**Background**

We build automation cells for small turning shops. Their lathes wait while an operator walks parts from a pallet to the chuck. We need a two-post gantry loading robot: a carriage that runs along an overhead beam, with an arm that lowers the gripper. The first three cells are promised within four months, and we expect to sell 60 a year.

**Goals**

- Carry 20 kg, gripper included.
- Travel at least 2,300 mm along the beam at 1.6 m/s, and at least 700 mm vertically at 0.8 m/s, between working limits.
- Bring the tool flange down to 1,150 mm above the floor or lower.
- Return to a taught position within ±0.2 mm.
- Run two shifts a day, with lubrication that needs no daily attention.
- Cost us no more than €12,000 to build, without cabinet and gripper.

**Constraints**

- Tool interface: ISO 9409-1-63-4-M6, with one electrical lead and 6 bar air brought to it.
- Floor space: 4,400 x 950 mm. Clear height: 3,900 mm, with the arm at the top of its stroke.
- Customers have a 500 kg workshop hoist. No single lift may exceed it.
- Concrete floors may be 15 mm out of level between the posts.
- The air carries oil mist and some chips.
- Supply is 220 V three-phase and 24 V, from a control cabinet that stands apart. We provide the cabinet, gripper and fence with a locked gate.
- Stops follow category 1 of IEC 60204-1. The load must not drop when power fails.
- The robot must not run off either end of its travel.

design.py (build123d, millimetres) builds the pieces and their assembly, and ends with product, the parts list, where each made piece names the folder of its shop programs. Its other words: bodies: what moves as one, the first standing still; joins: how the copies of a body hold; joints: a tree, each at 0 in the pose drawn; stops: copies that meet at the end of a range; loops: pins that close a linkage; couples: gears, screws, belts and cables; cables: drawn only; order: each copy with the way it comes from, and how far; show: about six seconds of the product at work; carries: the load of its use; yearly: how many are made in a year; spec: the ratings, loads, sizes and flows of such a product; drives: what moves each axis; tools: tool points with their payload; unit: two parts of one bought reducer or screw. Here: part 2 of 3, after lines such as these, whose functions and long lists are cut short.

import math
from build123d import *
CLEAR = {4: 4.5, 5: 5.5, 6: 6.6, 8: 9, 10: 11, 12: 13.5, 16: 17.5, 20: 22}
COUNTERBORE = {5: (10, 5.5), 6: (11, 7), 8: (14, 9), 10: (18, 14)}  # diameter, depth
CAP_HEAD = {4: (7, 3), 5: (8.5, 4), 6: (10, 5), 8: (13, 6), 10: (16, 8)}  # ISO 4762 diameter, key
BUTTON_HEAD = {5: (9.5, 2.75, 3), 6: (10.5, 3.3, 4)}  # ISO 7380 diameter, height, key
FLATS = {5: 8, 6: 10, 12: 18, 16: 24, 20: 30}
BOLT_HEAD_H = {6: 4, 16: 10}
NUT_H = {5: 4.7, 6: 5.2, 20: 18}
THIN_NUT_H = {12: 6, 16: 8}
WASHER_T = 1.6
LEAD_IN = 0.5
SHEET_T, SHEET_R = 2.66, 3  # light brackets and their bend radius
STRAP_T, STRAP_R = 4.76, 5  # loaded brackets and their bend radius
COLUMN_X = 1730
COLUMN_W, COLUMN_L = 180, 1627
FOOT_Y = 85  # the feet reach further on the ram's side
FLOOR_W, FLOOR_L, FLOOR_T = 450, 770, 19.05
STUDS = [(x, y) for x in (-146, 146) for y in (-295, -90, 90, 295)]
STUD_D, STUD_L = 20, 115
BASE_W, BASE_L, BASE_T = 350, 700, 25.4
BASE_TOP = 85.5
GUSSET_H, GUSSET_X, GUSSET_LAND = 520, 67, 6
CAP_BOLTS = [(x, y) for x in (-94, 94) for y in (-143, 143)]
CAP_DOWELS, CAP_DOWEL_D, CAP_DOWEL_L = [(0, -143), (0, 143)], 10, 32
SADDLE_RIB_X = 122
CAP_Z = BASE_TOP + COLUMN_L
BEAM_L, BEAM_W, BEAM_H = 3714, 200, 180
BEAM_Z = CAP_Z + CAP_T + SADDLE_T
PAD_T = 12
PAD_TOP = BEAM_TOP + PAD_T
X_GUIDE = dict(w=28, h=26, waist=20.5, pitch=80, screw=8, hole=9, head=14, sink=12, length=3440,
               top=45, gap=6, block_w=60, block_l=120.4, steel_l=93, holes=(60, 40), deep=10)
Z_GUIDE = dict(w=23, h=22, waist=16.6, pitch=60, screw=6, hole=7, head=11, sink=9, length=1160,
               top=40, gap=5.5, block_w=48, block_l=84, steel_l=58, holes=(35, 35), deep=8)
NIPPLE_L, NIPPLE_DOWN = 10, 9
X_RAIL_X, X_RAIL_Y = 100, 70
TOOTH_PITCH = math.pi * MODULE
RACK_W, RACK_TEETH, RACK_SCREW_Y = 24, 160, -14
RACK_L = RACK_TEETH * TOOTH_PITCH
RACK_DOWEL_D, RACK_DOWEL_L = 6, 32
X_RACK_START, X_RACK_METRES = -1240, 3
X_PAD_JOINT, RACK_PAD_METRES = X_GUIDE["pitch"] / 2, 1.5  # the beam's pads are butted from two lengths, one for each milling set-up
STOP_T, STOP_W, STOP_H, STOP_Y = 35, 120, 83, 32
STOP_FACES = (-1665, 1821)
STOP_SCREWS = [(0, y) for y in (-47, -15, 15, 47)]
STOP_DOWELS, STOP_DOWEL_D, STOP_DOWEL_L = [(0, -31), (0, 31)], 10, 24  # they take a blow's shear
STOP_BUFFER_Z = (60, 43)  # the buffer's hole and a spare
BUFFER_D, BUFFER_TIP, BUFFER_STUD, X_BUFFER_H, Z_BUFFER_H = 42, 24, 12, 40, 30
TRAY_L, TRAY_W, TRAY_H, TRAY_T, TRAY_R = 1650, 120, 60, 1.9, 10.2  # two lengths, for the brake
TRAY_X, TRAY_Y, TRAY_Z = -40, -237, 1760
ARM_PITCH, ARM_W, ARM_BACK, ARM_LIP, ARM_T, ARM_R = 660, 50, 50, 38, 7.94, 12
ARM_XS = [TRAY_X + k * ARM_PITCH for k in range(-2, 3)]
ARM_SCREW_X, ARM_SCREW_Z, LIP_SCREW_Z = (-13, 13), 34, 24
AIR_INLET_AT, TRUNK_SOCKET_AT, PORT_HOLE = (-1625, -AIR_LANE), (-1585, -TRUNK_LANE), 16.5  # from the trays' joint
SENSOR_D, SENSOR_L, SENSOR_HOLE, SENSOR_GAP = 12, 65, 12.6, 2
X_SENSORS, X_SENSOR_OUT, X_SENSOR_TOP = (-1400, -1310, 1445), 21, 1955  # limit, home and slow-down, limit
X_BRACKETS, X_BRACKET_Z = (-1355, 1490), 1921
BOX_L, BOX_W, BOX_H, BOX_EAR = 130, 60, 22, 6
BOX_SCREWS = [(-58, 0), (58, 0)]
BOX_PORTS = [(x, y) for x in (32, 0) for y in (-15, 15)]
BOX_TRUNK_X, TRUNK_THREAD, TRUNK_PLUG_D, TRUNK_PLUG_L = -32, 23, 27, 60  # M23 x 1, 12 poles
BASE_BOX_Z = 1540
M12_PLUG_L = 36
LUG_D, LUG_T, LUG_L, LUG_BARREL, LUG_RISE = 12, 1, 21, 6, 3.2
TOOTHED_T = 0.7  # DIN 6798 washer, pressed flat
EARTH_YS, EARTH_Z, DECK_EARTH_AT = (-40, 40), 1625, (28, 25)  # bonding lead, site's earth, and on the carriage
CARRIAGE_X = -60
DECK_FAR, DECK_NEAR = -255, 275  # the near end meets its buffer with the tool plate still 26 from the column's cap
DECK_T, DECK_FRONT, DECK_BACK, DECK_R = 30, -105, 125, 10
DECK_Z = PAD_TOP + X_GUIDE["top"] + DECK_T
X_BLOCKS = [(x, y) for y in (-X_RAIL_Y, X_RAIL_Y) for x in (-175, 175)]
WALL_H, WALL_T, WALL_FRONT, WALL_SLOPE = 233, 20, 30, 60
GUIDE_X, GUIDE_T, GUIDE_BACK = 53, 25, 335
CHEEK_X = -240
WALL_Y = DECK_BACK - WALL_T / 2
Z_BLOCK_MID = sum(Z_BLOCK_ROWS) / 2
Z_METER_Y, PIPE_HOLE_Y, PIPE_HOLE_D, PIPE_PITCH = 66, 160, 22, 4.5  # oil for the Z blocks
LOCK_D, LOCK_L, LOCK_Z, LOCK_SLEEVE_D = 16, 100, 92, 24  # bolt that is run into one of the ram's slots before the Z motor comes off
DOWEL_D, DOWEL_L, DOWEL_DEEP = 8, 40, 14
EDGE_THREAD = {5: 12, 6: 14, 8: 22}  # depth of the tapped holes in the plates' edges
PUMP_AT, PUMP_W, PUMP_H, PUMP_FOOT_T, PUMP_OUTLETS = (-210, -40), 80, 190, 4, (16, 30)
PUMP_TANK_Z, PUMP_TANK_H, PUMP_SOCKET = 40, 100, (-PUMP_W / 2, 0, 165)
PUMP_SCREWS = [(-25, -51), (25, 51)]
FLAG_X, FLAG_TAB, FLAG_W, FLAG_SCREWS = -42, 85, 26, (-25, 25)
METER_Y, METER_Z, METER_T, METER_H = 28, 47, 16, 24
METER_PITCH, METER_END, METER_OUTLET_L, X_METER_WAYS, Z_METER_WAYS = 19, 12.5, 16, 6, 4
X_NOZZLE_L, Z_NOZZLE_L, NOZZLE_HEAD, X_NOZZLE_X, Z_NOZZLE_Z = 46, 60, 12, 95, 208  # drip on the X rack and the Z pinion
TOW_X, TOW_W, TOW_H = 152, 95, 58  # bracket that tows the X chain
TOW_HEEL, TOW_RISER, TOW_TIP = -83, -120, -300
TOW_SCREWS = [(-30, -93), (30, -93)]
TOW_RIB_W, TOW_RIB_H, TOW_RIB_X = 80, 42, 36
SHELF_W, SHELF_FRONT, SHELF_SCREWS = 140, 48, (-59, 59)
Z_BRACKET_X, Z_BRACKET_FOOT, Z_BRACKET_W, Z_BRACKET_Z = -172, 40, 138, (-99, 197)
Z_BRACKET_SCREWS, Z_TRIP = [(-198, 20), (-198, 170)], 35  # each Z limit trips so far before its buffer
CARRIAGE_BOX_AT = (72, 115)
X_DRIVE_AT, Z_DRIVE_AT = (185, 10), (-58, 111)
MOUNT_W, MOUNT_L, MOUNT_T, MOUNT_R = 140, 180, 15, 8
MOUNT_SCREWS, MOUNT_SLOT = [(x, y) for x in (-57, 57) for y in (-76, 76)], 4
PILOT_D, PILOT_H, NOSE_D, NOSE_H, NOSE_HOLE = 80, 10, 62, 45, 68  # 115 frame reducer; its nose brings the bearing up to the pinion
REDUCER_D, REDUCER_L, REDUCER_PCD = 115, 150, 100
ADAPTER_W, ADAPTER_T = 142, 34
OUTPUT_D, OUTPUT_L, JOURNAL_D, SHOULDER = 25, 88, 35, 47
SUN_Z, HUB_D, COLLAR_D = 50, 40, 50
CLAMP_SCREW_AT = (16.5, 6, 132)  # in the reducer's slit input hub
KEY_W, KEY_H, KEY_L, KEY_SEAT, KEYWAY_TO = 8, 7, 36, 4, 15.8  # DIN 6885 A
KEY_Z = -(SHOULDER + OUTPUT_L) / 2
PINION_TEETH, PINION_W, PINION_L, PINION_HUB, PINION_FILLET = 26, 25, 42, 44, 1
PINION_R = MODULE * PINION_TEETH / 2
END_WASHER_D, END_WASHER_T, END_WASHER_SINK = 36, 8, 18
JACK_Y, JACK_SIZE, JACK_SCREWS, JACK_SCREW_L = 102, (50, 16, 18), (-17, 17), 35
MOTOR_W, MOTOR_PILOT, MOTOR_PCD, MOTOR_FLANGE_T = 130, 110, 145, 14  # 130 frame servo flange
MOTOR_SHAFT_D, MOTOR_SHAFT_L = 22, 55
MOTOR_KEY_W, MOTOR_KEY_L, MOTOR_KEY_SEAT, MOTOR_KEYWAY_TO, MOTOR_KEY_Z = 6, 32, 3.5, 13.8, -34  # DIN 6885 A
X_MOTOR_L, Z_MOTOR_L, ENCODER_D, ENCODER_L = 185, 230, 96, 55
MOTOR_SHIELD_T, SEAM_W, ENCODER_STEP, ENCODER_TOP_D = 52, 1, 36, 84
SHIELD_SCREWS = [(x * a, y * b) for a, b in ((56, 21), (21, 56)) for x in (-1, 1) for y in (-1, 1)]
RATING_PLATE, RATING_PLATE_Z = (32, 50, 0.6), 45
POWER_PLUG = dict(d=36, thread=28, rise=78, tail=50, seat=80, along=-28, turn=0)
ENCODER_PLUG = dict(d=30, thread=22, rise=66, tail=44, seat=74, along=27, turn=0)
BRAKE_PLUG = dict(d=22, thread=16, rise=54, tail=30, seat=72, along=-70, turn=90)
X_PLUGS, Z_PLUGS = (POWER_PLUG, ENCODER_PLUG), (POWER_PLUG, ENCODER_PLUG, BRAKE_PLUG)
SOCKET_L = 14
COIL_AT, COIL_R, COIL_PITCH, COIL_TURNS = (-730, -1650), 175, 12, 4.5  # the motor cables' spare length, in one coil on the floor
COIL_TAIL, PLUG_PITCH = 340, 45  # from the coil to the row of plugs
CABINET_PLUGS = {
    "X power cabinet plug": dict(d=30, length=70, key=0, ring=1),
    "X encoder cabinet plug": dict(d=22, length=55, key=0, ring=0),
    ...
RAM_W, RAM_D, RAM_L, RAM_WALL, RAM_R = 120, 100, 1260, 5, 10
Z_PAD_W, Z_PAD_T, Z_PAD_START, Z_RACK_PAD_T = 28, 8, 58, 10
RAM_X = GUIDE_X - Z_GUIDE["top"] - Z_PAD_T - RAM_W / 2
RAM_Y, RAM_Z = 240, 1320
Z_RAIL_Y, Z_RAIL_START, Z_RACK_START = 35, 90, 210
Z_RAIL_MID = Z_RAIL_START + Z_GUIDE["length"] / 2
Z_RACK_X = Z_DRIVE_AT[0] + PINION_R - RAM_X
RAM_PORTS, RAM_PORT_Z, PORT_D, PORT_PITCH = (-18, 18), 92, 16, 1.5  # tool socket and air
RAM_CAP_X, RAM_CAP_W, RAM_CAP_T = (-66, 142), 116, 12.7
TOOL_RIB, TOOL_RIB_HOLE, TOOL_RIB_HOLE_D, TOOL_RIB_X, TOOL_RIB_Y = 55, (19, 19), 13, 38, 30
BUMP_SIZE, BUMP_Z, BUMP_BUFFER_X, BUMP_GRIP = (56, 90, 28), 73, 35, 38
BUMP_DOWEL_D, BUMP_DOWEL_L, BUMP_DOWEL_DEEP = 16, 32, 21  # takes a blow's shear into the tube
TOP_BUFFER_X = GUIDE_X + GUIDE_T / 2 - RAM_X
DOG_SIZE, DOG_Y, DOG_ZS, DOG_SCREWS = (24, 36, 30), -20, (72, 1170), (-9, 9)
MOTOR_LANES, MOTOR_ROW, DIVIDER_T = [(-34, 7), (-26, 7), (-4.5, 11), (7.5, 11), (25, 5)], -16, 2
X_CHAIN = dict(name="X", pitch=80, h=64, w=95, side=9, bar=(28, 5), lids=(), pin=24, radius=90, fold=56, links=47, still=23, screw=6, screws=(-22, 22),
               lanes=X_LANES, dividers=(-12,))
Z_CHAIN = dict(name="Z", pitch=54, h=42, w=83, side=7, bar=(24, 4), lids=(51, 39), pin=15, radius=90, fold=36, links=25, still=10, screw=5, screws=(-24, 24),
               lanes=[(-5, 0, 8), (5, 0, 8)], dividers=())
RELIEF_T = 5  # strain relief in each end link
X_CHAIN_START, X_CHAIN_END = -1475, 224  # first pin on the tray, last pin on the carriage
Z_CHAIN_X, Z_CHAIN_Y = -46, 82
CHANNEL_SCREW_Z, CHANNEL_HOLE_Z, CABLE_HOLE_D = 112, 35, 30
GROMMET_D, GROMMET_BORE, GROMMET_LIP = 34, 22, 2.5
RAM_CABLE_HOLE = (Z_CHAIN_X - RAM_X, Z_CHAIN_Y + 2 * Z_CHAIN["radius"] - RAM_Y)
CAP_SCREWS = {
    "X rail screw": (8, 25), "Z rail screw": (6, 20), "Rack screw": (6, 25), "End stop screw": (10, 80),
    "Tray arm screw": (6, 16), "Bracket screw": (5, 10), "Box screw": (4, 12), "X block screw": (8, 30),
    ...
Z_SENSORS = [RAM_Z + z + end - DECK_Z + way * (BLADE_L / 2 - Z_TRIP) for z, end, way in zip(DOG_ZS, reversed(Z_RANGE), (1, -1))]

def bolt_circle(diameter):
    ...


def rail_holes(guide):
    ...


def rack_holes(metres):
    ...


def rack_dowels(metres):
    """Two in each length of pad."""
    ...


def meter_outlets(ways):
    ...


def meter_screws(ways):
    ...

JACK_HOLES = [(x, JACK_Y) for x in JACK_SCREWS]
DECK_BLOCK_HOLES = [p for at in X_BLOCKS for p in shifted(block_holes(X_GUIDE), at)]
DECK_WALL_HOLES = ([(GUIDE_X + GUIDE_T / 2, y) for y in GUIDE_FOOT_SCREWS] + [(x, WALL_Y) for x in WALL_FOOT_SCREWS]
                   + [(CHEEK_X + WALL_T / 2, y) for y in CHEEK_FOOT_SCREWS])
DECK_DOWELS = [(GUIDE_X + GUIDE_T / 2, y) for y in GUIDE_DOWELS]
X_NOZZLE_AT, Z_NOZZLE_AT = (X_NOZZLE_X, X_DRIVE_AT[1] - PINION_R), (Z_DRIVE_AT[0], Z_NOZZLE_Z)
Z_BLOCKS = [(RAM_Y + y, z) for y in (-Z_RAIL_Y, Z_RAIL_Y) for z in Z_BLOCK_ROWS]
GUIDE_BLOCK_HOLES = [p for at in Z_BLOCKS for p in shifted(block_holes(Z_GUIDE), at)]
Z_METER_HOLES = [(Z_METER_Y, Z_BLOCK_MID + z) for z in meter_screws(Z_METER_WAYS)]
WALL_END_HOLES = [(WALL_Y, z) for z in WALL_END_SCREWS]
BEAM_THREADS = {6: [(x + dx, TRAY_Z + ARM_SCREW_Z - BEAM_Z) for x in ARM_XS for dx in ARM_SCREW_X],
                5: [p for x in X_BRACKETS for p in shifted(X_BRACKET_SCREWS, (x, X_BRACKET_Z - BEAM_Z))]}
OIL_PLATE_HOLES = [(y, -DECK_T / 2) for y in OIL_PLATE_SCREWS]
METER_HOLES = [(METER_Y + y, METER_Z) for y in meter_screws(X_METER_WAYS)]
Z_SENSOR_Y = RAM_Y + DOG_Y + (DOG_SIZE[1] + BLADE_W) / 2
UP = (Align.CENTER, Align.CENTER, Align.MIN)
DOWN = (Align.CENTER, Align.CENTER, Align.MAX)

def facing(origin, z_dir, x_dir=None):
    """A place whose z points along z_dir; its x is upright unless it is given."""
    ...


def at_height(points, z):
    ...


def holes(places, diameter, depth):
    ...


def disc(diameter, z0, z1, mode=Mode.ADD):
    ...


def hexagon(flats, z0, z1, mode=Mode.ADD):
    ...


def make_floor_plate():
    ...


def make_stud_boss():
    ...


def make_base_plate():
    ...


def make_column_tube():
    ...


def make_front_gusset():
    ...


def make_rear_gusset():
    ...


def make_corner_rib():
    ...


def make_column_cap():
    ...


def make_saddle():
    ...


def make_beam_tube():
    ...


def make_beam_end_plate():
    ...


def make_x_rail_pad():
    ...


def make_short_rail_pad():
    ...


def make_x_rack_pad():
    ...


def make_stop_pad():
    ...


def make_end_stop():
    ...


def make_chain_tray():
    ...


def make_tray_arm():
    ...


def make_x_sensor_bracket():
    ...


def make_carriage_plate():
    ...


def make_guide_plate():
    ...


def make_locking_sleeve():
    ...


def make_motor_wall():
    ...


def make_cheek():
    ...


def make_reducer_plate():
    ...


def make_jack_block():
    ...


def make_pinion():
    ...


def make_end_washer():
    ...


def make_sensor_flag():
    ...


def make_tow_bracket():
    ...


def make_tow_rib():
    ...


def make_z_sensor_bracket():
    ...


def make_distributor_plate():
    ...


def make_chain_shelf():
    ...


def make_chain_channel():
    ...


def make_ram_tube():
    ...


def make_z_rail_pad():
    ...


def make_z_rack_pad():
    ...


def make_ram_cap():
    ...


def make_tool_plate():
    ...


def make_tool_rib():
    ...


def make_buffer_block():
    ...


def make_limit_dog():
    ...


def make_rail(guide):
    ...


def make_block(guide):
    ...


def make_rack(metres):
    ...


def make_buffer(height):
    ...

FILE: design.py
# ================================================================ bought: reducers and motors
def make_reducer_housing():
    with BuildPart() as housing:
        disc(NOSE_D, -NOSE_H, 0)
        disc(PILOT_D - 0.03, -PILOT_H, 0)
        disc(REDUCER_D, 0, SUN_Z - 1)
        disc(REDUCER_D - 2, 0, SUN_Z)  # seam between bearing housing and ring gear
        disc(REDUCER_D, SUN_Z, REDUCER_L - ADAPTER_T)
        chamfer(housing.faces().filter_by(Plane.XY).sort_by(Axis.Z)[1].outer_wire().edges(), LEAD_IN)
        disc(JOURNAL_D + 0.06, -NOSE_H, SUN_Z, Mode.SUBTRACT)
        disc(HUB_D + 0.06, SUN_Z, REDUCER_L, Mode.SUBTRACT)
        holes([facing((x, y, 0), (0, 0, -1)) for x, y in bolt_circle(REDUCER_PCD)], 8, EDGE_THREAD[8])
    return housing.part


def make_reducer_adapter():
    with BuildPart() as adapter:
        with Locations((0, 0, REDUCER_L)):
            Box(ADAPTER_W, ADAPTER_W, ADAPTER_T, align=DOWN)
        chamfer(adapter.edges().filter_by(Axis.Z), 5)
        disc(COLLAR_D + 6, 0, REDUCER_L, Mode.SUBTRACT)
        disc(MOTOR_PILOT, REDUCER_L - 6, REDUCER_L, Mode.SUBTRACT)
        holes(at_height(bolt_circle(MOTOR_PCD), REDUCER_L), 8, EDGE_THREAD[8])
        holes([facing((CLAMP_SCREW_AT[0], ADAPTER_W / 2, CLAMP_SCREW_AT[2]), (0, 1, 0))], 10, ADAPTER_W / 2)  # way to the clamp screw
    return adapter.part


def make_reducer_output():
    with BuildPart() as shaft:
        disc(JOURNAL_D, -SHOULDER, SUN_Z)
        disc(OUTPUT_D - 0.02, -OUTPUT_L, -SHOULDER)
        chamfer(shaft.edges().sort_by(Axis.Z)[0], 2 * LEAD_IN)
        with BuildSketch(Plane(facing((OUTPUT_D / 2 - KEY_SEAT, 0, KEY_Z), (1, 0, 0)))):
            SlotOverall(KEY_L, KEY_W)
        extrude(amount=KEY_H, mode=Mode.SUBTRACT)
        disc(8, -OUTPUT_L, EDGE_THREAD[8] - OUTPUT_L, Mode.SUBTRACT)
    return shaft.part


def make_reducer_input():
    top = REDUCER_L - 8
    with BuildPart() as hub:
        disc(HUB_D, SUN_Z + 0.2, top)
        disc(COLLAR_D, top - 20, top)
        disc(MOTOR_SHAFT_D, REDUCER_L - MOTOR_SHAFT_L - 2, top, Mode.SUBTRACT)
        with Locations((HUB_D / 2, 0, top)):
            Box(HUB_D, 1.5, 30, align=DOWN, mode=Mode.SUBTRACT)  # slit of the clamping hub
        with Locations((-MOTOR_KEYWAY_TO / 2, 0, top)):
            Box(MOTOR_KEYWAY_TO, MOTOR_KEY_W, top - REDUCER_L + MOTOR_SHAFT_L, align=DOWN, mode=Mode.SUBTRACT)
        holes([facing(CLAMP_SCREW_AT, (0, -1, 0))], COUNTERBORE[5][0] - 1, COLLAR_D)
        holes([facing(CLAMP_SCREW_AT, (0, 1, 0))], CLEAR[5], CLAMP_SCREW_AT[1])
        holes([facing(CLAMP_SCREW_AT, (0, 1, 0))], 5, COLLAR_D)
    return hub.part


def make_key(width, height, length):
    with BuildPart() as key:
        with BuildSketch():
            SlotOverall(length, width)
        extrude(amount=height)
    return key.part


def socket_place(length, plug):
    return Rot(0, 0, plug["turn"]) * facing((0, -plug["seat"], length + plug["along"]), (0, -1, 0), (1, 0, 0))


def make_motor(length, plugs):
    with BuildPart() as motor:
        Box(MOTOR_W, MOTOR_W, length, align=UP)
        chamfer(motor.edges().filter_by(Axis.Z), 8)
        with BuildSketch(Plane.XY.offset(MOTOR_FLANGE_T)):
            with GridLocations(MOTOR_W, MOTOR_W, 2, 2):
                RectangleRounded(46, 46, 9)  # ways to the flange screws
            with PolarLocations(MOTOR_W / 2, 4):
                with Locations((0, -35), (0, -28), (0, 28), (0, 35)):
                    Rectangle(4, 3)  # cooling flutes
        extrude(amount=length, mode=Mode.SUBTRACT)
        with BuildSketch(Plane.XY.offset(MOTOR_FLANGE_T), Plane.XY.offset(length - MOTOR_SHIELD_T)):
            Rectangle(MOTOR_W, MOTOR_W)
            offset(amount=-SEAM_W, mode=Mode.SUBTRACT)  # seams of the flange and the rear shield
        extrude(amount=SEAM_W, mode=Mode.SUBTRACT)
        with Locations(facing((0, -MOTOR_W / 2, RATING_PLATE_Z), (0, -1, 0), (1, 0, 0))):
            Box(*RATING_PLATE, align=UP)
        with Locations(*at_height(SHIELD_SCREWS, length)):
            Cylinder(CAP_HEAD[4][0] / 2, 4, align=UP)
        disc(ENCODER_D, length, length + ENCODER_STEP)
        disc(ENCODER_TOP_D, length, length + ENCODER_L)
        fillet(motor.edges().sort_by(Axis.Z)[-1], 6)
        for plug in plugs:
            with Locations(socket_place(length, plug)):
                Box(plug["d"] + 6, plug["d"] + 6, 40, align=DOWN)
                Cylinder(plug["thread"] / 2, SOCKET_L, align=UP)
                with GridLocations(plug["d"] - 1, plug["d"] - 1, 2, 2):
                    Cylinder(2.5, 2, align=UP)  # the socket's screws
        disc(MOTOR_PILOT - 0.03, -5, 0)
        chamfer(motor.edges().sort_by(Axis.Z)[0], LEAD_IN)
        disc(MOTOR_SHAFT_D + 0.06, -5, length, Mode.SUBTRACT)
        holes(at_height(bolt_circle(MOTOR_PCD), MOTOR_FLANGE_T), CLEAR[8], MOTOR_FLANGE_T)
    return motor.part


def make_motor_shaft(length):
    with BuildPart() as shaft:
        disc(MOTOR_SHAFT_D, -MOTOR_SHAFT_L, length - 0.2)
        chamfer(shaft.edges().sort_by(Axis.Z)[0], 2 * LEAD_IN)
        with BuildSketch(Plane(facing((MOTOR_KEY_SEAT - MOTOR_SHAFT_D / 2, 0, MOTOR_KEY_Z), (-1, 0, 0)))):
            SlotOverall(MOTOR_KEY_L, MOTOR_KEY_W)
        extrude(amount=MOTOR_KEY_W, mode=Mode.SUBTRACT)
    return shaft.part


def make_elbow_plug(plug):
    d, rise = plug["d"], plug["rise"]
    with BuildPart() as elbow:
        with BuildLine(Plane.XZ):
            FilletPolyline((0, 0), (0, rise), (plug["tail"], rise), radius=0.55 * d)
        with BuildSketch():
            Circle(0.4 * d)
        sweep()
        disc(d, 0, 22)  # coupling nut
        disc(d - 2, 28, 40)  # back nut
        with Locations(facing((plug["tail"], 0, rise), (1, 0, 0))):
            Cylinder(d / 2 - 1, 12, align=DOWN)  # cable clamp
        disc(plug["thread"], 0, SOCKET_L + 1, Mode.SUBTRACT)
    return elbow.part


def make_cabinet_plug(sizes):
    d, length = sizes["d"], sizes["length"]
    with BuildPart() as plug:
        disc(d - 6, 0, length)
        disc(d, 4, 16)
        disc(d, length - 22, length)
        disc(d - 7, length - SOCKET_L, length, Mode.SUBTRACT)
        with Locations(Rot(0, 0, sizes["key"]) * Pos((d - 7) / 2, 0, length)):
            Box(3, 2, SOCKET_L, align=DOWN)  # coding key
    return plug.part


# ================================================================ bought: drag chains
def make_chain_link(chain, end=False):
    """A link from pin to pin along x; it folds toward +y. An end link has one cross bar, with the screw holes."""
    pitch, r, half, side = chain["pitch"], chain["h"] / 2, chain["w"] / 2, chain["side"]
    inner = math.ceil(r * math.tan(math.radians(chain["fold"] / 2)))
    outer = inner if end else inner / 2
    bar_w, bar_t = chain["bar"]
    with BuildPart() as link:
        with BuildSketch(Plane.XY.offset(half - side)):
            Polygon((outer, -r), (pitch - outer, -r), (pitch - inner, r), (inner, r), align=None)
            with Locations((0, 0), (pitch, 0)):
                Circle(r - 0.3)
        extrude(amount=side)
        holes([Pos(0, 0, half)], 2 * r + 0.4, side / 2 + 0.1)
        holes([Pos(pitch, 0, half - side / 2 + 0.1)], 2 * r + 0.4, side)
        holes([Pos(0, 0, half)], chain["pin"] + 0.3, side)
        holes([Pos(pitch, 0, half)], chain["pin"], side)
        mirror(about=Plane.XY)
        with Locations(*[(pitch / 2, way * (r - bar_t / 2)) for way in ((-1,) if end else (-1, 1))]):
            Box(bar_w, bar_t, chain["w"])
        for lid, way in zip(() if end else chain["lids"], (-1, 1)):
            with Locations((pitch / 2, way * (r - bar_t / 2))):
                Box(lid, bar_t, chain["w"] - 2 * side - 0.6)
        for across in () if end else chain["dividers"]:
            with Locations((pitch / 2, 0, across)):
                Box(bar_w / 2, chain["h"], DIVIDER_T)
        if end:
            holes([facing((pitch / 2, -r, z), (0, -1, 0)) for z in chain["screws"]], CLEAR[chain["screw"]], bar_t)
    return link.part


def make_cable_clamp(chain):
    bar_w, bar_t = chain["bar"]
    front = (chain["pitch"] - bar_w) / 2
    with BuildPart() as clamp:
        with Locations((front + RELIEF_T / 2, 0)):
            Box(RELIEF_T, chain["h"] - 2 * bar_t, chain["w"] - 2 * chain["side"])
        for across, up, diameter in chain["lanes"]:
            holes([facing((front, up, across), (-1, 0, 0))], diameter, RELIEF_T)
    return clamp.part


def make_chain_pin(chain):
    with BuildPart() as pin:
        disc(chain["pin"], -chain["side"], 0.5)
    return pin.part


# ================================================================ bought: sensors, boxes, oil and air
def make_sensor():
    with BuildPart() as sensor:
        disc(SENSOR_D - 2, -SENSOR_L, 0)
        disc(SENSOR_D, 10 - SENSOR_L, -2)
    return sensor.part


def make_junction_box():
    with BuildPart() as box:
        Box(BOX_L, BOX_W, BOX_EAR, align=UP)
        Box(BOX_L - 28, BOX_W, BOX_H, align=UP)
        fillet(box.edges().filter_by(Axis.Z).group_by(Axis.Z)[0], 6)
        holes(at_height(BOX_PORTS, BOX_H), 12, 10)
        with Locations((BOX_TRUNK_X, 0, BOX_H)):
            Cylinder(TRUNK_THREAD / 2, SOCKET_L, align=UP)
            Cylinder(TRUNK_THREAD / 2 - 2, SOCKET_L, align=UP, mode=Mode.SUBTRACT)
        holes(at_height(BOX_SCREWS, BOX_EAR), CLEAR[4], BOX_EAR)
    return box.part


def make_m12_plug():
    with BuildPart() as plug:
        disc(12, -8, M12_PLUG_L)
        disc(15, 0, 14)
        chamfer(plug.edges().sort_by(Axis.Z)[-1], 1)
    return plug.part


def make_trunk_plug():
    with BuildPart() as plug:
        disc(TRUNK_PLUG_D - 4, 0, TRUNK_PLUG_L)
        chamfer(plug.edges().sort_by(Axis.Z)[-1], 3)
        disc(TRUNK_PLUG_D, 0, 22)  # coupling nut
        disc(TRUNK_THREAD, 0, SOCKET_L + 1, Mode.SUBTRACT)
    return plug.part


def make_dust_cap():
    with BuildPart() as cap:
        disc(TRUNK_PLUG_D, 0, SOCKET_L + 3)
        chamfer(cap.edges().sort_by(Axis.Z)[-1], 1)
        disc(TRUNK_THREAD, 0, SOCKET_L + 1, Mode.SUBTRACT)
    return cap.part


def make_trunk_socket():
    with BuildPart() as socket:
        disc(PORT_D, -16, 0)
        hexagon(25, 0, 5)
        disc(TRUNK_THREAD, 5, 5 + SOCKET_L)
        disc(TRUNK_THREAD - 4, 5, 5 + SOCKET_L, Mode.SUBTRACT)
    return socket.part


def make_port_fitting(bore, through):
    """An M16 x 1.5 wall fitting: the tool's socket, or a push-in union for the air."""
    with BuildPart() as fitting:
        disc(PORT_D, -16, 14)
        hexagon(19, 0, 5)
        disc(bore, -16 if through else 2, 14, Mode.SUBTRACT)
    return fitting.part


def make_grommet(panel):
    with BuildPart() as grommet:
        disc(CABLE_HOLE_D, -panel, 0)
        disc(GROMMET_D, 0, GROMMET_LIP)
        disc(GROMMET_D, -panel - GROMMET_LIP, -panel)
        disc(GROMMET_BORE, -panel - GROMMET_LIP, GROMMET_LIP, Mode.SUBTRACT)
    return grommet.part


def make_earth_lug():
    with BuildPart() as lug:
        disc(LUG_D, 0, LUG_T)
        Box(LUG_L, LUG_BARREL, LUG_T, align=(Align.MIN, Align.CENTER, Align.MIN))
        with Locations(facing((LUG_L, 0, LUG_RISE), (1, 0, 0))):
            Cylinder(LUG_BARREL / 2, LUG_L - LUG_D, align=DOWN)
        disc(CLEAR[6], 0, LUG_T, Mode.SUBTRACT)
    return lug.part


def make_oil_pump():
    with BuildPart() as pump:
        Box(PUMP_W, PUMP_W, PUMP_H, align=UP)
        fillet(pump.edges().filter_by(Axis.Z), 8)
        with BuildSketch(Plane.XY.offset(PUMP_TANK_Z)):
            Rectangle(PUMP_W, PUMP_W)
            Circle(PUMP_W / 2 - 2, mode=Mode.SUBTRACT)  # tank, between pump body and motor hood
        extrude(amount=PUMP_TANK_H, mode=Mode.SUBTRACT)
        Box(PUMP_W, PUMP_W + 38, PUMP_FOOT_T, align=UP)
        with Locations(*[facing((PUMP_W / 2, 0, z), (1, 0, 0)) for z in PUMP_OUTLETS]):
            Cylinder(6, NIPPLE_L, align=UP)  # oil outlets
        holes([facing(PUMP_SOCKET, (-1, 0, 0))], 12, 10)
        holes(at_height(PUMP_SCREWS, PUMP_FOOT_T), CLEAR[5], PUMP_FOOT_T)
    return pump.part


def make_oil_distributor(ways):
    depth, length, height = METER_T, METER_PITCH * (ways - 1) + 2 * METER_END, METER_H
    with BuildPart() as block:
        Box(depth, length, height)
        with BuildSketch(Plane.XY.offset(-height / 2)):
            with Locations(*[(0, y) for y in meter_outlets(ways)]):
                RegularPolygon(5.5, 6, major_radius=False)
        extrude(amount=-METER_OUTLET_L)
        with Locations(facing((0, -length / 2, 0), (0, -1, 0))):
            Cylinder(5, NIPPLE_L, align=UP)
        holes([facing((depth / 2, y, 0), (1, 0, 0)) for y in meter_screws(ways)], CLEAR[5], depth)
    return block.part


def make_oil_nozzle(length):
    with BuildPart() as nozzle:
        hexagon(10, 0, NOZZLE_HEAD)
        disc(6, -10, 0)
        disc(4, -length, 0)
        disc(2, -length, NOZZLE_HEAD, Mode.SUBTRACT)
    return nozzle.part


# ================================================================ bought: fasteners
def make_cap_screw(size, length):
    head, key = CAP_HEAD[size]
    with BuildPart() as screw:
        disc(size, -length, 0)
        disc(head, 0, size)
        hexagon(key, 0.45 * size, size, Mode.SUBTRACT)
    return screw.part


def make_button_screw(size, length):
    head, height, key = BUTTON_HEAD[size]
    with BuildPart() as screw:
        with BuildSketch(Plane.XZ):
            with BuildLine():
                rim, crown = (head / 2, 0.15 * height), (0.21 * head, height)
                Polyline(crown, (0, height), (0, -length), (size / 2, -length), (size / 2, 0), (head / 2, 0), rim)
                RadiusArc(crown, rim, 0.55 * head)
            make_face()
        revolve(axis=Axis.Z)
        hexagon(key - 0.4, 0.4 * height, height, Mode.SUBTRACT)
    return screw.part


def make_countersunk_screw(size, length):
    with BuildPart() as screw:
        disc(size, -length, 0)
        Cone(size / 2, 1.12 * size, 0.62 * size, align=DOWN)
        hexagon(5, -0.44 * size, 0, Mode.SUBTRACT)
    return screw.part


def make_hex_bolt(size, length):
    with BuildPart() as bolt:
        disc(size, -length, 0)
        hexagon(FLATS[size], 0, BOLT_HEAD_H[size])
    return bolt.part


def make_nut(size, height):
    with BuildPart() as nut:
        hexagon(FLATS[size], 0, height)
        disc(size, 0, height, Mode.SUBTRACT)
    return nut.part


def make_washer(diameter, bore, thickness):
    with BuildPart() as washer:
        disc(diameter, 0, thickness)
        disc(bore, 0, thickness, Mode.SUBTRACT)
    return washer.part


def make_pin(diameter, z0, z1):
    with BuildPart() as pin:
        disc(diameter, z0, z1)
        chamfer(pin.edges().filter_by(GeomType.CIRCLE), 0.8)
    return pin.part


# ================================================================ how the drag chains lie
CARRIAGE = Pos(CARRIAGE_X, 0, DECK_Z)
RAM = Pos(CARRIAGE_X + RAM_X, RAM_Y, RAM_Z)
CHANNEL_PIN_Z = CHANNEL_SCREW_Z + Z_CHAIN["pitch"] / 2
SHELF_TOP = WALL_H + STRAP_T
# place: the first pin, with x along the fixed run and y toward the moving run; end: the last pin from there
X_CHAIN.update(place=facing((X_CHAIN_START, TRAY_Y, TRAY_Z + TRAY_T + X_CHAIN["h"] / 2), (0, -1, 0), (1, 0, 0)),
               end=(CARRIAGE_X + X_CHAIN_END - X_CHAIN_START, DECK_Z + TOW_H - TRAY_Z - TRAY_T), bodies=("frame", "carriage"))
Z_CHAIN.update(place=CARRIAGE * facing((Z_CHAIN_X, Z_CHAIN_Y, SHELF_TOP + CHANNEL_PIN_Z), (-1, 0, 0)),
               end=(RAM_Z + RAM_L + RAM_CAP_T - DECK_Z - SHELF_TOP, 2 * Z_CHAIN["radius"]), bodies=("carriage", "ram"))


def chain_pins(chain, travel=0):
    """The pins along the fixed run, round the bend and straight to the moving end, with the axis moved by travel."""
    pitch, r, (u, v) = chain["pitch"], chain["radius"], chain["end"]
    u += travel
    run = (chain["links"] * pitch - math.pi * r + u) / 2
    for _ in range(20):
        reach = math.hypot(u - run, v - r)
        wrap = math.atan2(v - r, u - run) + math.asin(r / reach)

        def point(s):
            turn, beyond = min(max(s - run, 0) / r, wrap), max(s - run - r * wrap, 0)
            return min(s, run) + r * math.sin(turn) + beyond * math.cos(wrap), r - r * math.cos(turn) + beyond * math.sin(wrap)

        s, pins = 0, [(0, 0)]
        for _ in range(chain["links"]):
            while (short := pitch - math.dist(point(s), pins[-1])) > 1e-6:
                s += short
            pins.append(point(s))
        run += (s - run - r * wrap - math.sqrt(max(reach**2 - r**2, 0))) / 2
    return pins


def chain_headings(chain, travel=0):
    pins = chain_pins(chain, travel)
    return [abs(math.degrees(math.atan2(b[1] - a[1], b[0] - a[0]))) for a, b in zip(pins, pins[1:])]


def chain_folds(chain, travel=0):
    """The angle of each moving link to the one before, by the name of its hinge."""
    headings = chain_headings(chain, travel)
    return {link_body(chain, k): headings[k] - headings[k - 1] for k in range(chain["still"], chain["links"])}


def link_body(chain, k):
    return f"{chain['name']} chain {k + 1}" if k >= chain["still"] else chain["bodies"][0]


def link_places(chain):
    return [chain["place"] * Pos(*pin) * Rot(0, 0, heading) for pin, heading in zip(chain_pins(chain), chain_headings(chain))]


def end_link_places(chain, roll):
    return [chain["place"] * Pos(-chain["pitch"], 0), chain["place"] * Pos(*chain["end"]) * Rot(0, 0, 180) * Rot(roll, 0, 0)]


def chain_places(chain, roll, sheets):
    """Links, pins and end screws of a chain; sheets: the thickness that each end is screwed to."""
    name, ends, middle, r = chain["name"], end_link_places(chain, roll), chain["pitch"] / 2, chain["h"] / 2
    return {
        f"{name} chain link": link_places(chain),
        f"{name} chain end link": ends,
        f"{name} cable clamp": end_link_places(chain, 0),  # each lead has the same lane at both ends
        f"{name} chain pin": [chain["place"] * facing((*pin, way * chain["w"] / 2), (0, 0, way)) for pin in chain_pins(chain) for way in (-1, 1)],
        f"{name} chain screw": [end * facing((middle, chain["bar"][1] - r, z), (0, 1, 0)) for end in ends for z in chain["screws"]],
        f"{name} chain nut": [end * facing((middle, -r - t, z), (0, -1, 0)) for end, t in zip(ends, sheets) for z in chain["screws"]],
    }


# ================================================================ where the copies stand
LEFT, RIGHT, FRONT, BACK, BELOW, ABOVE = (-1, 0, 0), (1, 0, 0), (0, -1, 0), (0, 1, 0), (0, 0, -1), (0, 0, 1)


def rib_place(x, y, z, way, up=1):
    """An upright rib with its corner at x, y, z, that reaches along way."""
    return Location(Plane((x, y, z), x_dir=way, z_dir=Vector(way).cross(Vector(0, 0, up))))


def within(parents, places):
    return [parent * place for parent in parents for place in places]


def in_mesh(drive, rack):
    """The output shaft, turned so that its pinion's teeth lie in the rack's gaps."""
    along = (rack.inverse() * drive).position.X
    return drive * Rot(0, 0, -90 - math.degrees(along % TOOTH_PITCH / PINION_R))


COLUMNS = [Pos(-COLUMN_X, 0, 0), Pos(COLUMN_X, 0, 0)]
FEET = within(COLUMNS, [Pos(0, FOOT_Y, 0)])
X_RAILS = [Pos(X_RAIL_X, y, PAD_TOP) for y in (-X_RAIL_Y, X_RAIL_Y)]
X_PADS = [rail * Pos(0, 0, -PAD_T) * Rot(0, 0, turn) for rail, turn in zip(X_RAILS, (0, 180))]  # shoulders outward
X_RACK = Pos(X_RACK_START, X_DRIVE_AT[1] - PINION_R, PAD_TOP)
STOPS = [Pos(x + way * STOP_T / 2, STOP_Y, PAD_TOP) for x, way in zip(STOP_FACES, (-1, 1))]
TRAY = Pos(TRAY_X, TRAY_Y, TRAY_Z)
GUIDE = CARRIAGE * facing((GUIDE_X, 0, 0), RIGHT, BACK)
CHEEK = CARRIAGE * facing((CHEEK_X, 0, 0), RIGHT, BACK)
WALL = CARRIAGE * facing((0, DECK_BACK, 0), FRONT, RIGHT)
OIL_PLATE = CARRIAGE * facing((DECK_NEAR, 0, 0), RIGHT, BACK)
METER_X, Z_METER_X = DECK_NEAR + SHEET_T + METER_T / 2, GUIDE_X + GUIDE_T + METER_T / 2
METER = CARRIAGE * Pos(METER_X, METER_Y, METER_Z)
Z_METER = CARRIAGE * facing((Z_METER_X, Z_METER_Y, Z_BLOCK_MID), FRONT, RIGHT)
PUMP = CARRIAGE * Pos(*PUMP_AT)
X_DRIVE = CARRIAGE * Pos(*X_DRIVE_AT, MOUNT_T)
Z_DRIVE = WALL * Pos(*Z_DRIVE_AT, WALL_T + MOUNT_T) * Rot(0, 0, 90)
DRIVES = [X_DRIVE, Z_DRIVE]
REDUCERS = [X_DRIVE, Z_DRIVE * Rot(0, 0, -90)]  # the way to the clamp screw faces back on X, and up on Z
SHAFTS = within(REDUCERS, [Pos(0, 0, REDUCER_L)])
MOTORS = [X_DRIVE * Pos(0, 0, REDUCER_L), Z_DRIVE * Pos(0, 0, REDUCER_L) * Rot(0, 0, 90)]
Z_PADS = [RAM * facing((RAM_W / 2, y, 0), RIGHT) for y in (-Z_RAIL_Y, Z_RAIL_Y)]
Z_RAILS = within(Z_PADS, [Pos(Z_RAIL_MID, 0, Z_PAD_T)])
Z_RACK = RAM * facing((Z_RACK_X, -RAM_D / 2 - Z_RACK_PAD_T, Z_RACK_START), FRONT)
RACKS = [(X_RACK, X_RACK_METRES), (Z_RACK, 1)]
OUTPUTS = [in_mesh(X_DRIVE, X_RACK), in_mesh(Z_DRIVE, Z_RACK)]
BUMP = RAM * facing((RAM_W / 2 + Z_PAD_T, 0, BUMP_Z), RIGHT)
DOGS = [RAM * facing((-RAM_W / 2, DOG_Y, z), LEFT) for z in DOG_ZS]
BOXES = [facing((-COLUMN_X - COLUMN_W / 2, 0, BASE_BOX_Z), LEFT), CARRIAGE * facing((CHEEK_X, *CARRIAGE_BOX_AT), LEFT)]
X_SENSOR_Y = -BEAM_W / 2 - X_SENSOR_OUT
Z_SENSOR_X = RAM_X - RAM_W / 2 - DOG_SIZE[2] - SENSOR_GAP
EARTH_POINTS = [facing((-COLUMN_X - COLUMN_W / 2, y, EARTH_Z), LEFT) for y in EARTH_YS]
LUGS = [EARTH_POINTS[0], CARRIAGE * Pos(*DECK_EARTH_AT) * Rot(0, 0, -90)]
EARTH_SEATS = within(LUGS, [Pos(0, 0, LUG_T)]) + EARTH_POINTS[1:]
PINION_END = -SHOULDER - PINION_L
COIL_END = Pos(*COIL_AT) * Rot(0, 0, -360 * COIL_TURNS)

PLACES = {
    "Floor plate": FEET,
    "Stud boss": within(FEET, at_height(STUDS, FLOOR_T)),
    "Levelling stud": within(FEET, at_height(STUDS, FLOOR_T + 1 + STUD_L)),
    "Levelling nut": within(FEET, at_height(STUDS, BASE_TOP - BASE_T - NUT_H[STUD_D])),
    "Foot lock nut": within(FEET, at_height(STUDS, BASE_TOP)),
    "Base plate": within(FEET, [Pos(0, 0, BASE_TOP - BASE_T)]),
    "Column tube": within(COLUMNS, [Pos(0, 0, BASE_TOP)]),
    "Front gusset": within(COLUMNS, [rib_place(x, -COLUMN_W / 2, BASE_TOP, FRONT) for x in (-GUSSET_X, GUSSET_X)]),
    "Rear gusset": within(COLUMNS, [rib_place(x, COLUMN_W / 2, BASE_TOP, BACK) for x in (-GUSSET_X, GUSSET_X)]),
    "Corner rib": within(COLUMNS, [rib_place(x, way[1] * COLUMN_W / 2, CAP_Z, way, -1) for x in (-GUSSET_X, GUSSET_X) for way in (FRONT, BACK)])
    + within(COLUMNS, [rib_place(x, way[1] * BEAM_W / 2, BEAM_Z, way) for x in (-SADDLE_RIB_X, SADDLE_RIB_X) for way in (FRONT, BACK)]),
    "Column cap": within(COLUMNS, [Pos(0, 0, CAP_Z)]),
    "Saddle": within(COLUMNS, [facing((0, 0, BEAM_Z), BELOW)]),  # milled face down
    "Saddle bolt": within(COLUMNS, at_height(CAP_BOLTS, BEAM_Z)),
    "Saddle dowel": within(COLUMNS, at_height(CAP_DOWELS, BEAM_Z - CAP_DOWEL_L)),
    "Beam tube": [Pos(0, 0, BEAM_Z)],
    "Beam end plate": [facing((way[0] * BEAM_L / 2, 0, BEAM_Z + BEAM_H / 2), way, BACK) for way in (LEFT, RIGHT)],
    "X rail pad": X_PADS,
    "Short rail pad": X_PADS,
    "X rack pad": [X_RACK * Pos(x, 0, -PAD_T) for x in (0, RACK_PAD_METRES * RACK_L)],
    "Stop pad": within(STOPS, [Pos(0, 0, -PAD_T) * Rot(0, 0, 90)]),
    "X rail": X_RAILS,
    "X rail screw": within(X_RAILS, [Pos(x, 0, X_GUIDE["h"] - X_GUIDE["sink"]) for x in rail_holes(X_GUIDE)]),
    "X rack": [X_RACK],
    "Z rack": [Z_RACK],
    "Rack screw": [rack * Pos(x, RACK_SCREW_Y, RACK_W - COUNTERBORE[6][1]) for rack, metres in RACKS for x in rack_holes(metres)],
    "Rack dowel": [rack * place for rack, metres in RACKS for place in at_height(rack_dowels(metres), RACK_W - RACK_DOWEL_L)],
    "Stop dowel": within(STOPS, at_height(STOP_DOWELS, -PAD_T)),
    "End stop": STOPS,
    "End stop screw": within(STOPS, at_height(STOP_SCREWS, STOP_H - COUNTERBORE[10][1])),
    "X buffer": [facing((x, STOP_Y, PAD_TOP + STOP_BUFFER_Z[0]), way) for x, way in zip(STOP_FACES, (RIGHT, LEFT))],
    "Tray arm": [Pos(x, 0, TRAY_Z) for x in ARM_XS],
    "Tray arm screw": [facing((x, -BEAM_W / 2 - ARM_T, BEAM_Z + z), FRONT) for x, z in BEAM_THREADS[6]],
    "Chain tray": [TRAY, TRAY * Rot(0, 0, 180)],
    "Tray screw": [facing((x + dx, TRAY_Y - TRAY_W / 2 + TRAY_T, TRAY_Z + LIP_SCREW_Z), BACK) for x in ARM_XS for dx in ARM_SCREW_X],
    "X sensor bracket": [Pos(x, -BEAM_W / 2, X_BRACKET_Z) for x in X_BRACKETS],
    "Bracket screw": [facing((x, -BEAM_W / 2 - SHEET_T, BEAM_Z + z), FRONT) for x, z in BEAM_THREADS[5]]
    + [CARRIAGE * facing((FLAG_X + x, DECK_FRONT - SHEET_T, -DECK_T / 2), FRONT) for x in FLAG_SCREWS]
    + [CARRIAGE * facing((x, DECK_BACK + SHEET_T, z), BACK) for x, z in Z_BRACKET_SCREWS]
    + within([PUMP], at_height(PUMP_SCREWS, PUMP_FOOT_T)),
    "Proximity sensor": [Pos(x, X_SENSOR_Y, X_SENSOR_TOP) for x in X_SENSORS]
    + [CARRIAGE * facing((Z_SENSOR_X, Z_SENSOR_Y, z), RIGHT) for z in Z_SENSORS],

    "Sensor nut": [facing((x, X_SENSOR_Y, z), way) for z, way in ((X_BRACKET_Z, ABOVE), (X_BRACKET_Z - SHEET_T, BELOW)) for x in X_SENSORS]
    + [CARRIAGE * facing((x, Z_SENSOR_Y, z), way) for x, way in ((Z_BRACKET_X, RIGHT), (Z_BRACKET_X - SHEET_T, LEFT)) for z in Z_SENSORS],
    "Junction box": BOXES,
    "Box screw": within(BOXES, at_height(BOX_SCREWS, BOX_EAR)),
    "M12 plug": within(BOXES[:1], at_height(BOX_PORTS[:3], BOX_H)) + within(BOXES[1:], at_height(BOX_PORTS, BOX_H))
    + [PUMP * facing(PUMP_SOCKET, LEFT)],
    "Trunk plug": [BOXES[1] * Pos(BOX_TRUNK_X, 0, BOX_H)],
    "Dust cap": [BOXES[0] * Pos(BOX_TRUNK_X, 0, BOX_H)],  # until the cabinet's lead is plugged in
    "Trunk socket": [TRAY * facing((*TRUNK_SOCKET_AT, 0), BELOW)],
    "Trunk socket nut": [TRAY * Pos(*TRUNK_SOCKET_AT, TRAY_T)],
    "X block": [Pos(CARRIAGE_X + x, y, PAD_TOP) for x, y in X_BLOCKS],
    "X block screw": within([CARRIAGE], at_height(DECK_BLOCK_HOLES, -COUNTERBORE[8][1])),
    "Carriage plate": [CARRIAGE],
    "Guide plate": [GUIDE],
    "Motor wall": [WALL],
    "Cheek": [CHEEK],
    "Guide dowel": within([CARRIAGE], at_height(DECK_DOWELS, -DECK_T)),
    "Wall foot screw": [CARRIAGE * facing((x, y, COUNTERBORE[8][1] - DECK_T), BELOW) for x, y in DECK_WALL_HOLES],
    "Wall end screw": within([GUIDE], at_height(WALL_END_HOLES, GUIDE_T - COUNTERBORE[8][1]))
    + [CHEEK * facing((y, z, COUNTERBORE[8][1]), BELOW) for y, z in WALL_END_HOLES],
    "Reducer plate": DRIVES,
    "Reducer screw": within(DRIVES, [facing((x, y, COUNTERBORE[8][1] - MOUNT_T), BELOW) for x, y in bolt_circle(REDUCER_PCD)]),
    "Reducer plate washer": within(DRIVES, at_height(MOUNT_SCREWS, 0)),
    "Reducer plate screw": within(DRIVES, at_height(MOUNT_SCREWS, WASHER_T)),
    "Jack block": within(DRIVES, [Pos(0, JACK_Y, -MOUNT_T)]),
    "Jack block screw": within(DRIVES, at_height(JACK_HOLES, JACK_SIZE[2] - MOUNT_T)),
    "Jack screw": within(DRIVES, [facing((0, MOUNT_L / 2 + JACK_SCREW_L, -MOUNT_T / 2), BACK)]),
    "Jack nut": within(DRIVES, [facing((0, JACK_Y + JACK_SIZE[1] / 2, -MOUNT_T / 2), BACK)]),
    **{f"{axis} {name}": [places[k]] for k, axis in enumerate("XZ") for name, places in (
        ("reducer housing", REDUCERS), ("reducer adapter", REDUCERS), ("reducer input", REDUCERS), ("reducer output", OUTPUTS),
        ("motor", MOTORS), ("motor shaft", SHAFTS))},
    "Motor key": within(SHAFTS, [facing((MOTOR_KEY_SEAT - MOTOR_SHAFT_D / 2, 0, MOTOR_KEY_Z), LEFT)]),
    "Hub clamp screw": within(REDUCERS, [facing(CLAMP_SCREW_AT, BACK)]),
    "Motor screw": within(MOTORS, at_height(bolt_circle(MOTOR_PCD), MOTOR_FLANGE_T)),
    "Power plug": [motor * socket_place(length, POWER_PLUG) for motor, length in zip(MOTORS, (X_MOTOR_L, Z_MOTOR_L))],
    "Encoder plug": [motor * socket_place(length, ENCODER_PLUG) for motor, length in zip(MOTORS, (X_MOTOR_L, Z_MOTOR_L))],
    "Brake plug": [MOTORS[1] * socket_place(Z_MOTOR_L, BRAKE_PLUG)],
    **{name: [COIL_END * facing((COIL_R + PLUG_PITCH * plug["ring"], -COIL_TAIL, plug["d"] / 2), FRONT)] for name, plug in CABINET_PLUGS.items()},
    "Pinion key": within(OUTPUTS, [facing((OUTPUT_D / 2 - KEY_SEAT, 0, KEY_Z), RIGHT)]),
    "Pinion": within(OUTPUTS, [Pos(0, 0, PINION_END)]),
    "End washer": within(OUTPUTS, [facing((0, 0, PINION_END), BELOW)]),
    "Pinion screw": within(OUTPUTS, [facing((0, 0, PINION_END - END_WASHER_T), BELOW)]),
    "Sensor flag": [CARRIAGE * Pos(FLAG_X, DECK_FRONT, 0)],
    "Tow bracket": [CARRIAGE * Pos(TOW_X, 0, 0)],
    "Tow rib": [CARRIAGE * rib_place(TOW_X + x, TOW_RISER - STRAP_T / 2, TOW_H - STRAP_T, FRONT, -1) for x in (-TOW_RIB_X, TOW_RIB_X)],
    "Z sensor bracket": [CARRIAGE * facing((Z_BRACKET_X, DECK_BACK, 0), BACK)],
    "Chain shelf": [CARRIAGE * Pos(Z_CHAIN_X, 0, WALL_H)],
    "Chain bracket screw": [CARRIAGE * Pos(TOW_X + x, y, STRAP_T) for x, y in TOW_SCREWS]
    + [CARRIAGE * Pos(Z_CHAIN_X + x, WALL_Y, SHELF_TOP) for x in SHELF_SCREWS],
    "Chain channel": [CARRIAGE * facing((Z_CHAIN_X, Z_CHAIN_Y - Z_CHAIN["h"] / 2, SHELF_TOP), BACK),
                      RAM * facing((RAM_CABLE_HOLE[0], RAM_CABLE_HOLE[1] + Z_CHAIN["h"] / 2, RAM_L + RAM_CAP_T), FRONT)],
    "Distributor plate": [OIL_PLATE],
    "Distributor plate screw": within([OIL_PLATE], at_height(OIL_PLATE_HOLES, SHEET_T)),
    "Oil distributor": [METER],
    "Z oil distributor": [Z_METER],
    "Distributor screw": within([OIL_PLATE], at_height(METER_HOLES, SHEET_T + METER_T)) + within([GUIDE], at_height(Z_METER_HOLES, GUIDE_T + METER_T)),
    "Distributor nut": [OIL_PLATE * facing((y, z, 0), BELOW) for y, z in METER_HOLES],
    "Oil pump": [PUMP],
    "X oil nozzle": [CARRIAGE * Pos(*X_NOZZLE_AT)],
    "Z oil nozzle": [WALL * Pos(*Z_NOZZLE_AT, WALL_T)],
    "Z block": [CARRIAGE * facing((GUIDE_X - Z_GUIDE["top"], y, z), RIGHT, ABOVE if z < Z_BLOCK_MID else BELOW) for y, z in Z_BLOCKS],  # oil ports inward
    "Z block screw": within([GUIDE], at_height(GUIDE_BLOCK_HOLES, GUIDE_T - COUNTERBORE[6][1])),
    "Locking bolt": [GUIDE * Pos(RAM_Y, LOCK_Z, LOCK_L)],  # backed out, with its end flush
    "Locking sleeve": [GUIDE * Pos(RAM_Y, LOCK_Z, GUIDE_T)],
    "Ram tube": [RAM],
    "Z rail pad": Z_PADS,
    "Z rack pad": [Z_RACK * Pos(0, 0, -Z_RACK_PAD_T)],
    "Ram cap": [RAM * Pos(0, 0, RAM_L)],
    "Tool plate": [RAM * Rot(180, 0, 0)],
    "Tool rib": [RAM * rib_place(way[0] * RAM_W / 2, y, 0, way) for way in (LEFT, RIGHT) for y in (-TOOL_RIB_Y, TOOL_RIB_Y)]
    + [RAM * rib_place(x, way[1] * RAM_D / 2, 0, way) for way in (FRONT, BACK) for x in (-TOOL_RIB_X, TOOL_RIB_X)],
    "Z rail": Z_RAILS,
    "Z rail screw": within(Z_RAILS, [Pos(x, 0, Z_GUIDE["h"] - Z_GUIDE["sink"]) for x in rail_holes(Z_GUIDE)]),
    "Buffer block": [BUMP],
    "Buffer block screw": [BUMP * Pos(0, y, BUMP_GRIP) for y in (-Z_RAIL_Y, Z_RAIL_Y)],
    "Buffer block dowel": [BUMP * Pos(0, 0, -Z_PAD_T - RAM_WALL)],
    "Z buffer": [RAM * facing((TOP_BUFFER_X, 0, RAM_L), BELOW), BUMP * facing((BUMP_SIZE[2] / 2, 0, BUMP_BUFFER_X), RIGHT)],
    "Limit dog": DOGS,
    "Dog screw": within(DOGS, [Pos(0, y, DOG_SIZE[2] - COUNTERBORE[5][1]) for y in DOG_SCREWS]),
    "Tool socket": [RAM * facing((RAM_PORTS[0], RAM_D / 2, RAM_PORT_Z), BACK)],
    "Air union": [TRAY * Pos(*AIR_INLET_AT, TRAY_T), RAM * facing((RAM_PORTS[1], RAM_D / 2, RAM_PORT_Z), BACK)],
    "Air union nut": [TRAY * facing((*AIR_INLET_AT, 0), BELOW)],
    "Earth lug": LUGS,
    "Toothed washer": EARTH_SEATS,
    "Earth screw": within(EARTH_SEATS, [Pos(0, 0, TOOTHED_T)]),
    "Channel grommet": [CARRIAGE * facing((Z_CHAIN_X, Z_CHAIN_Y - Z_CHAIN["h"] / 2, SHELF_TOP + CHANNEL_HOLE_Z), BACK)],
    "Ram grommet": [RAM * Pos(*RAM_CABLE_HOLE, RAM_L + RAM_CAP_T)],
    **chain_places(X_CHAIN, 180, (TRAY_T, STRAP_T)),
    **chain_places(Z_CHAIN, 0, (SHEET_T, SHEET_T)),
}


def placed(name, piece):
    return [place * piece for place in PLACES[name]]


if __name__ == "__main__":
    assembly = Compound(children=[
        *placed("Floor plate", make_floor_plate()),  # Floor plate
        *placed("Stud boss", make_stud_boss()),  # Stud boss
        *placed("Base plate", make_base_plate()),  # Base plate
        *placed("Column tube", make_column_tube()),  # Column tube
        *placed("Front gusset", make_front_gusset()),  # Front gusset
        *placed("Rear gusset", make_rear_gusset()),  # Rear gusset
        *placed("Corner rib", make_corner_rib()),  # Corner rib
        *placed("Column cap", make_column_cap()),  # Column cap
        *placed("Saddle", make_saddle()),  # Saddle
        *placed("Beam tube", make_beam_tube()),  # Beam tube
        *placed("Beam end plate", make_beam_end_plate()),  # Beam end plate
        *placed("X rail pad", make_x_rail_pad()),  # X rail pad
        *placed("Short rail pad", make_short_rail_pad()),  # Short rail pad
        *placed("X rack pad", make_x_rack_pad()),  # X rack pad
        *placed("Stop pad", make_stop_pad()),  # Stop pad
        *placed("End stop", make_end_stop()),  # End stop
        *placed("Tray arm", make_tray_arm()),  # Tray arm
        *placed("Chain tray", make_chain_tray()),  # Chain tray
        *placed("X sensor bracket", make_x_sensor_bracket()),  # X sensor bracket
        *placed("Carriage plate", make_carriage_plate()),  # Carriage plate
        *placed("Guide plate", make_guide_plate()),  # Guide plate
        *placed("Locking sleeve", make_locking_sleeve()),  # Locking sleeve
        *placed("Motor wall", make_motor_wall()),  # Motor wall
        *placed("Cheek", make_cheek()),  # Cheek
        *placed("Reducer plate", make_reducer_plate()),  # Reducer plate
        *placed("Jack block", make_jack_block()),  # Jack block
        *placed("Pinion", make_pinion()),  # Pinion
        *placed("End washer", make_end_washer()),  # End washer
        *placed("Sensor flag", make_sensor_flag()),  # Sensor flag
        *placed("Tow bracket", make_tow_bracket()),  # Tow bracket
        *placed("Tow rib", make_tow_rib()),  # Tow rib
        *placed("Z sensor bracket", make_z_sensor_bracket()),  # Z sensor bracket
        *placed("Chain shelf", make_chain_shelf()),  # Chain shelf
        *placed("Chain channel", make_chain_channel()),  # Chain channel
        *placed("Distributor plate", make_distributor_plate()),  # Distributor plate
        *placed("Ram tube", make_ram_tube()),  # Ram tube
        *placed("Z rail pad", make_z_rail_pad()),  # Z rail pad
        *placed("Z rack pad", make_z_rack_pad()),  # Z rack pad
        *placed("Ram cap", make_ram_cap()),  # Ram cap
        *placed("Tool plate", make_tool_plate()),  # Tool plate
        *placed("Tool rib", make_tool_rib()),  # Tool rib
        *placed("Buffer block", make_buffer_block()),  # Buffer block
        *placed("Limit dog", make_limit_dog()),  # Limit dog
        *placed("X rail", make_rail(X_GUIDE)),  # X rail
        *placed("X block", make_block(X_GUIDE)),  # X block
        *placed("X buffer", make_buffer(X_BUFFER_H)),  # X buffer
        *placed("X reducer housing", make_reducer_housing()),  # X reducer housing
        *placed("X reducer adapter", make_reducer_adapter()),  # X reducer adapter
        *placed("X reducer input", make_reducer_input()),  # X reducer input
        *placed("X reducer output", make_reducer_output()),  # X reducer output
        *placed("X motor", make_motor(X_MOTOR_L, X_PLUGS)),  # X motor
        *placed("X motor shaft", make_motor_shaft(X_MOTOR_L)),  # X motor shaft
        *placed("X chain link", make_chain_link(X_CHAIN)),  # X chain link
        *placed("X chain end link", make_chain_link(X_CHAIN, end=True)),  # X chain end link
        *placed("X chain pin", make_chain_pin(X_CHAIN)),  # X chain pin
        *placed("X cable clamp", make_cable_clamp(X_CHAIN)),  # X cable clamp
        *placed("Z rail", make_rail(Z_GUIDE)),  # Z rail
        *placed("Z block", make_block(Z_GUIDE)),  # Z block
        *placed("Z buffer", make_buffer(Z_BUFFER_H)),  # Z buffer
        *placed("Z reducer housing", make_reducer_housing()),  # Z reducer housing
        *placed("Z reducer adapter", make_reducer_adapter()),  # Z reducer adapter
        *placed("Z reducer input", make_reducer_input()),  # Z reducer input
        *placed("Z reducer output", make_reducer_output()),  # Z reducer output
        *placed("Z motor", make_motor(Z_MOTOR_L, Z_PLUGS)),  # Z motor
        *placed("Z motor shaft", make_motor_shaft(Z_MOTOR_L)),  # Z motor shaft
        *placed("Z chain link", make_chain_link(Z_CHAIN)),  # Z chain link
        *placed("Z chain end link", make_chain_link(Z_CHAIN, end=True)),  # Z chain end link
        *placed("Z chain pin", make_chain_pin(Z_CHAIN)),  # Z chain pin
        *placed("Z cable clamp", make_cable_clamp(Z_CHAIN)),  # Z cable clamp
        *placed("X rack", make_rack(X_RACK_METRES)),  # X rack
        *placed("Z rack", make_rack(1)),  # Z rack
        *placed("Pinion key", make_key(KEY_W, KEY_H, KEY_L)),  # Pinion key
        *placed("Motor key", make_key(MOTOR_KEY_W, MOTOR_KEY_W, MOTOR_KEY_L)),  # Motor key
        *placed("Power plug", make_elbow_plug(POWER_PLUG)),  # Power plug
        *placed("Encoder plug", make_elbow_plug(ENCODER_PLUG)),  # Encoder plug
        *placed("Brake plug", make_elbow_plug(BRAKE_PLUG)),  # Brake plug
        *placed("X power cabinet plug", make_cabinet_plug(CABINET_PLUGS["X power cabinet plug"])),  # X power cabinet plug
        *placed("X encoder cabinet plug", make_cabinet_plug(CABINET_PLUGS["X encoder cabinet plug"])),  # X encoder cabinet plug
        *placed("Z power cabinet plug", make_cabinet_plug(CABINET_PLUGS["Z power cabinet plug"])),  # Z power cabinet plug
        *placed("Z encoder cabinet plug", make_cabinet_plug(CABINET_PLUGS["Z encoder cabinet plug"])),  # Z encoder cabinet plug
        *placed("Brake cabinet plug", make_cabinet_plug(CABINET_PLUGS["Brake cabinet plug"])),  # Brake cabinet plug
        *placed("Proximity sensor", make_sensor()),  # Proximity sensor
        *placed("Junction box", make_junction_box()),  # Junction box
        *placed("M12 plug", make_m12_plug()),  # M12 plug
        *placed("Trunk plug", make_trunk_plug()),  # Trunk plug
        *placed("Dust cap", make_dust_cap()),  # Dust cap
        *placed("Trunk socket", make_trunk_socket()),  # Trunk socket
        *placed("Tool socket", make_port_fitting(12, through=False)),  # Tool socket
        *placed("Air union", make_port_fitting(8, through=True)),  # Air union
        *placed("Oil pump", make_oil_pump()),  # Oil pump
        *placed("Oil distributor", make_oil_distributor(X_METER_WAYS)),  # Oil distributor
        *placed("Z oil distributor", make_oil_distributor(Z_METER_WAYS)),  # Z oil distributor
        *placed("X oil nozzle", make_oil_nozzle(X_NOZZLE_L)),  # X oil nozzle
        *placed("Z oil nozzle", make_oil_nozzle(Z_NOZZLE_L)),  # Z oil nozzle
        *placed("Channel grommet", make_grommet(SHEET_T)),  # Channel grommet
        *placed("Ram grommet", make_grommet(RAM_CAP_T)),  # Ram grommet
        *placed("Earth lug", make_earth_lug()),  # Earth lug
        *placed("Earth screw", make_cap_screw(*CAP_SCREWS["Earth screw"])),  # Earth screw
        *placed("Levelling stud", make_pin(STUD_D, -STUD_L, 0)),  # Levelling stud
        *placed("Levelling nut", make_nut(STUD_D, NUT_H[STUD_D])),  # Levelling nut
        *placed("Foot lock nut", make_nut(STUD_D, NUT_H[STUD_D])),  # Foot lock nut
        *placed("Saddle bolt", make_hex_bolt(16, 45)),  # Saddle bolt
        *placed("Saddle dowel", make_pin(CAP_DOWEL_D, 0, CAP_DOWEL_L)),  # Saddle dowel
        *placed("Guide dowel", make_pin(DOWEL_D, 0, DOWEL_L)),  # Guide dowel
        *placed("Rack dowel", make_pin(RACK_DOWEL_D, 0, RACK_DOWEL_L)),  # Rack dowel
        *placed("Stop dowel", make_pin(STOP_DOWEL_D, 0, STOP_DOWEL_L)),  # Stop dowel
        *placed("Buffer block dowel", make_pin(BUMP_DOWEL_D, 0, BUMP_DOWEL_L)),  # Buffer block dowel
        *placed("Pinion screw", make_countersunk_screw(8, 25)),  # Pinion screw
        *placed("Reducer plate washer", make_washer(16, 8.4, WASHER_T)),  # Reducer plate washer
        *placed("Toothed washer", make_washer(11, 6.4, TOOTHED_T)),  # Toothed washer
        *placed("Sensor nut", make_nut(SENSOR_D, THIN_NUT_H[SENSOR_D])),  # Sensor nut
        *placed("Air union nut", make_nut(PORT_D, THIN_NUT_H[PORT_D])),  # Air union nut
        *placed("Trunk socket nut", make_nut(PORT_D, THIN_NUT_H[PORT_D])),  # Trunk socket nut
        *placed("Jack nut", make_nut(6, NUT_H[6])),  # Jack nut
        *placed("X chain nut", make_nut(6, NUT_H[6])),  # X chain nut
        *placed("Z chain nut", make_nut(5, NUT_H[5])),  # Z chain nut
        *placed("Distributor nut", make_nut(5, NUT_H[5])),  # Distributor nut
        *placed("X rail screw", make_cap_screw(*CAP_SCREWS["X rail screw"])),  # X rail screw
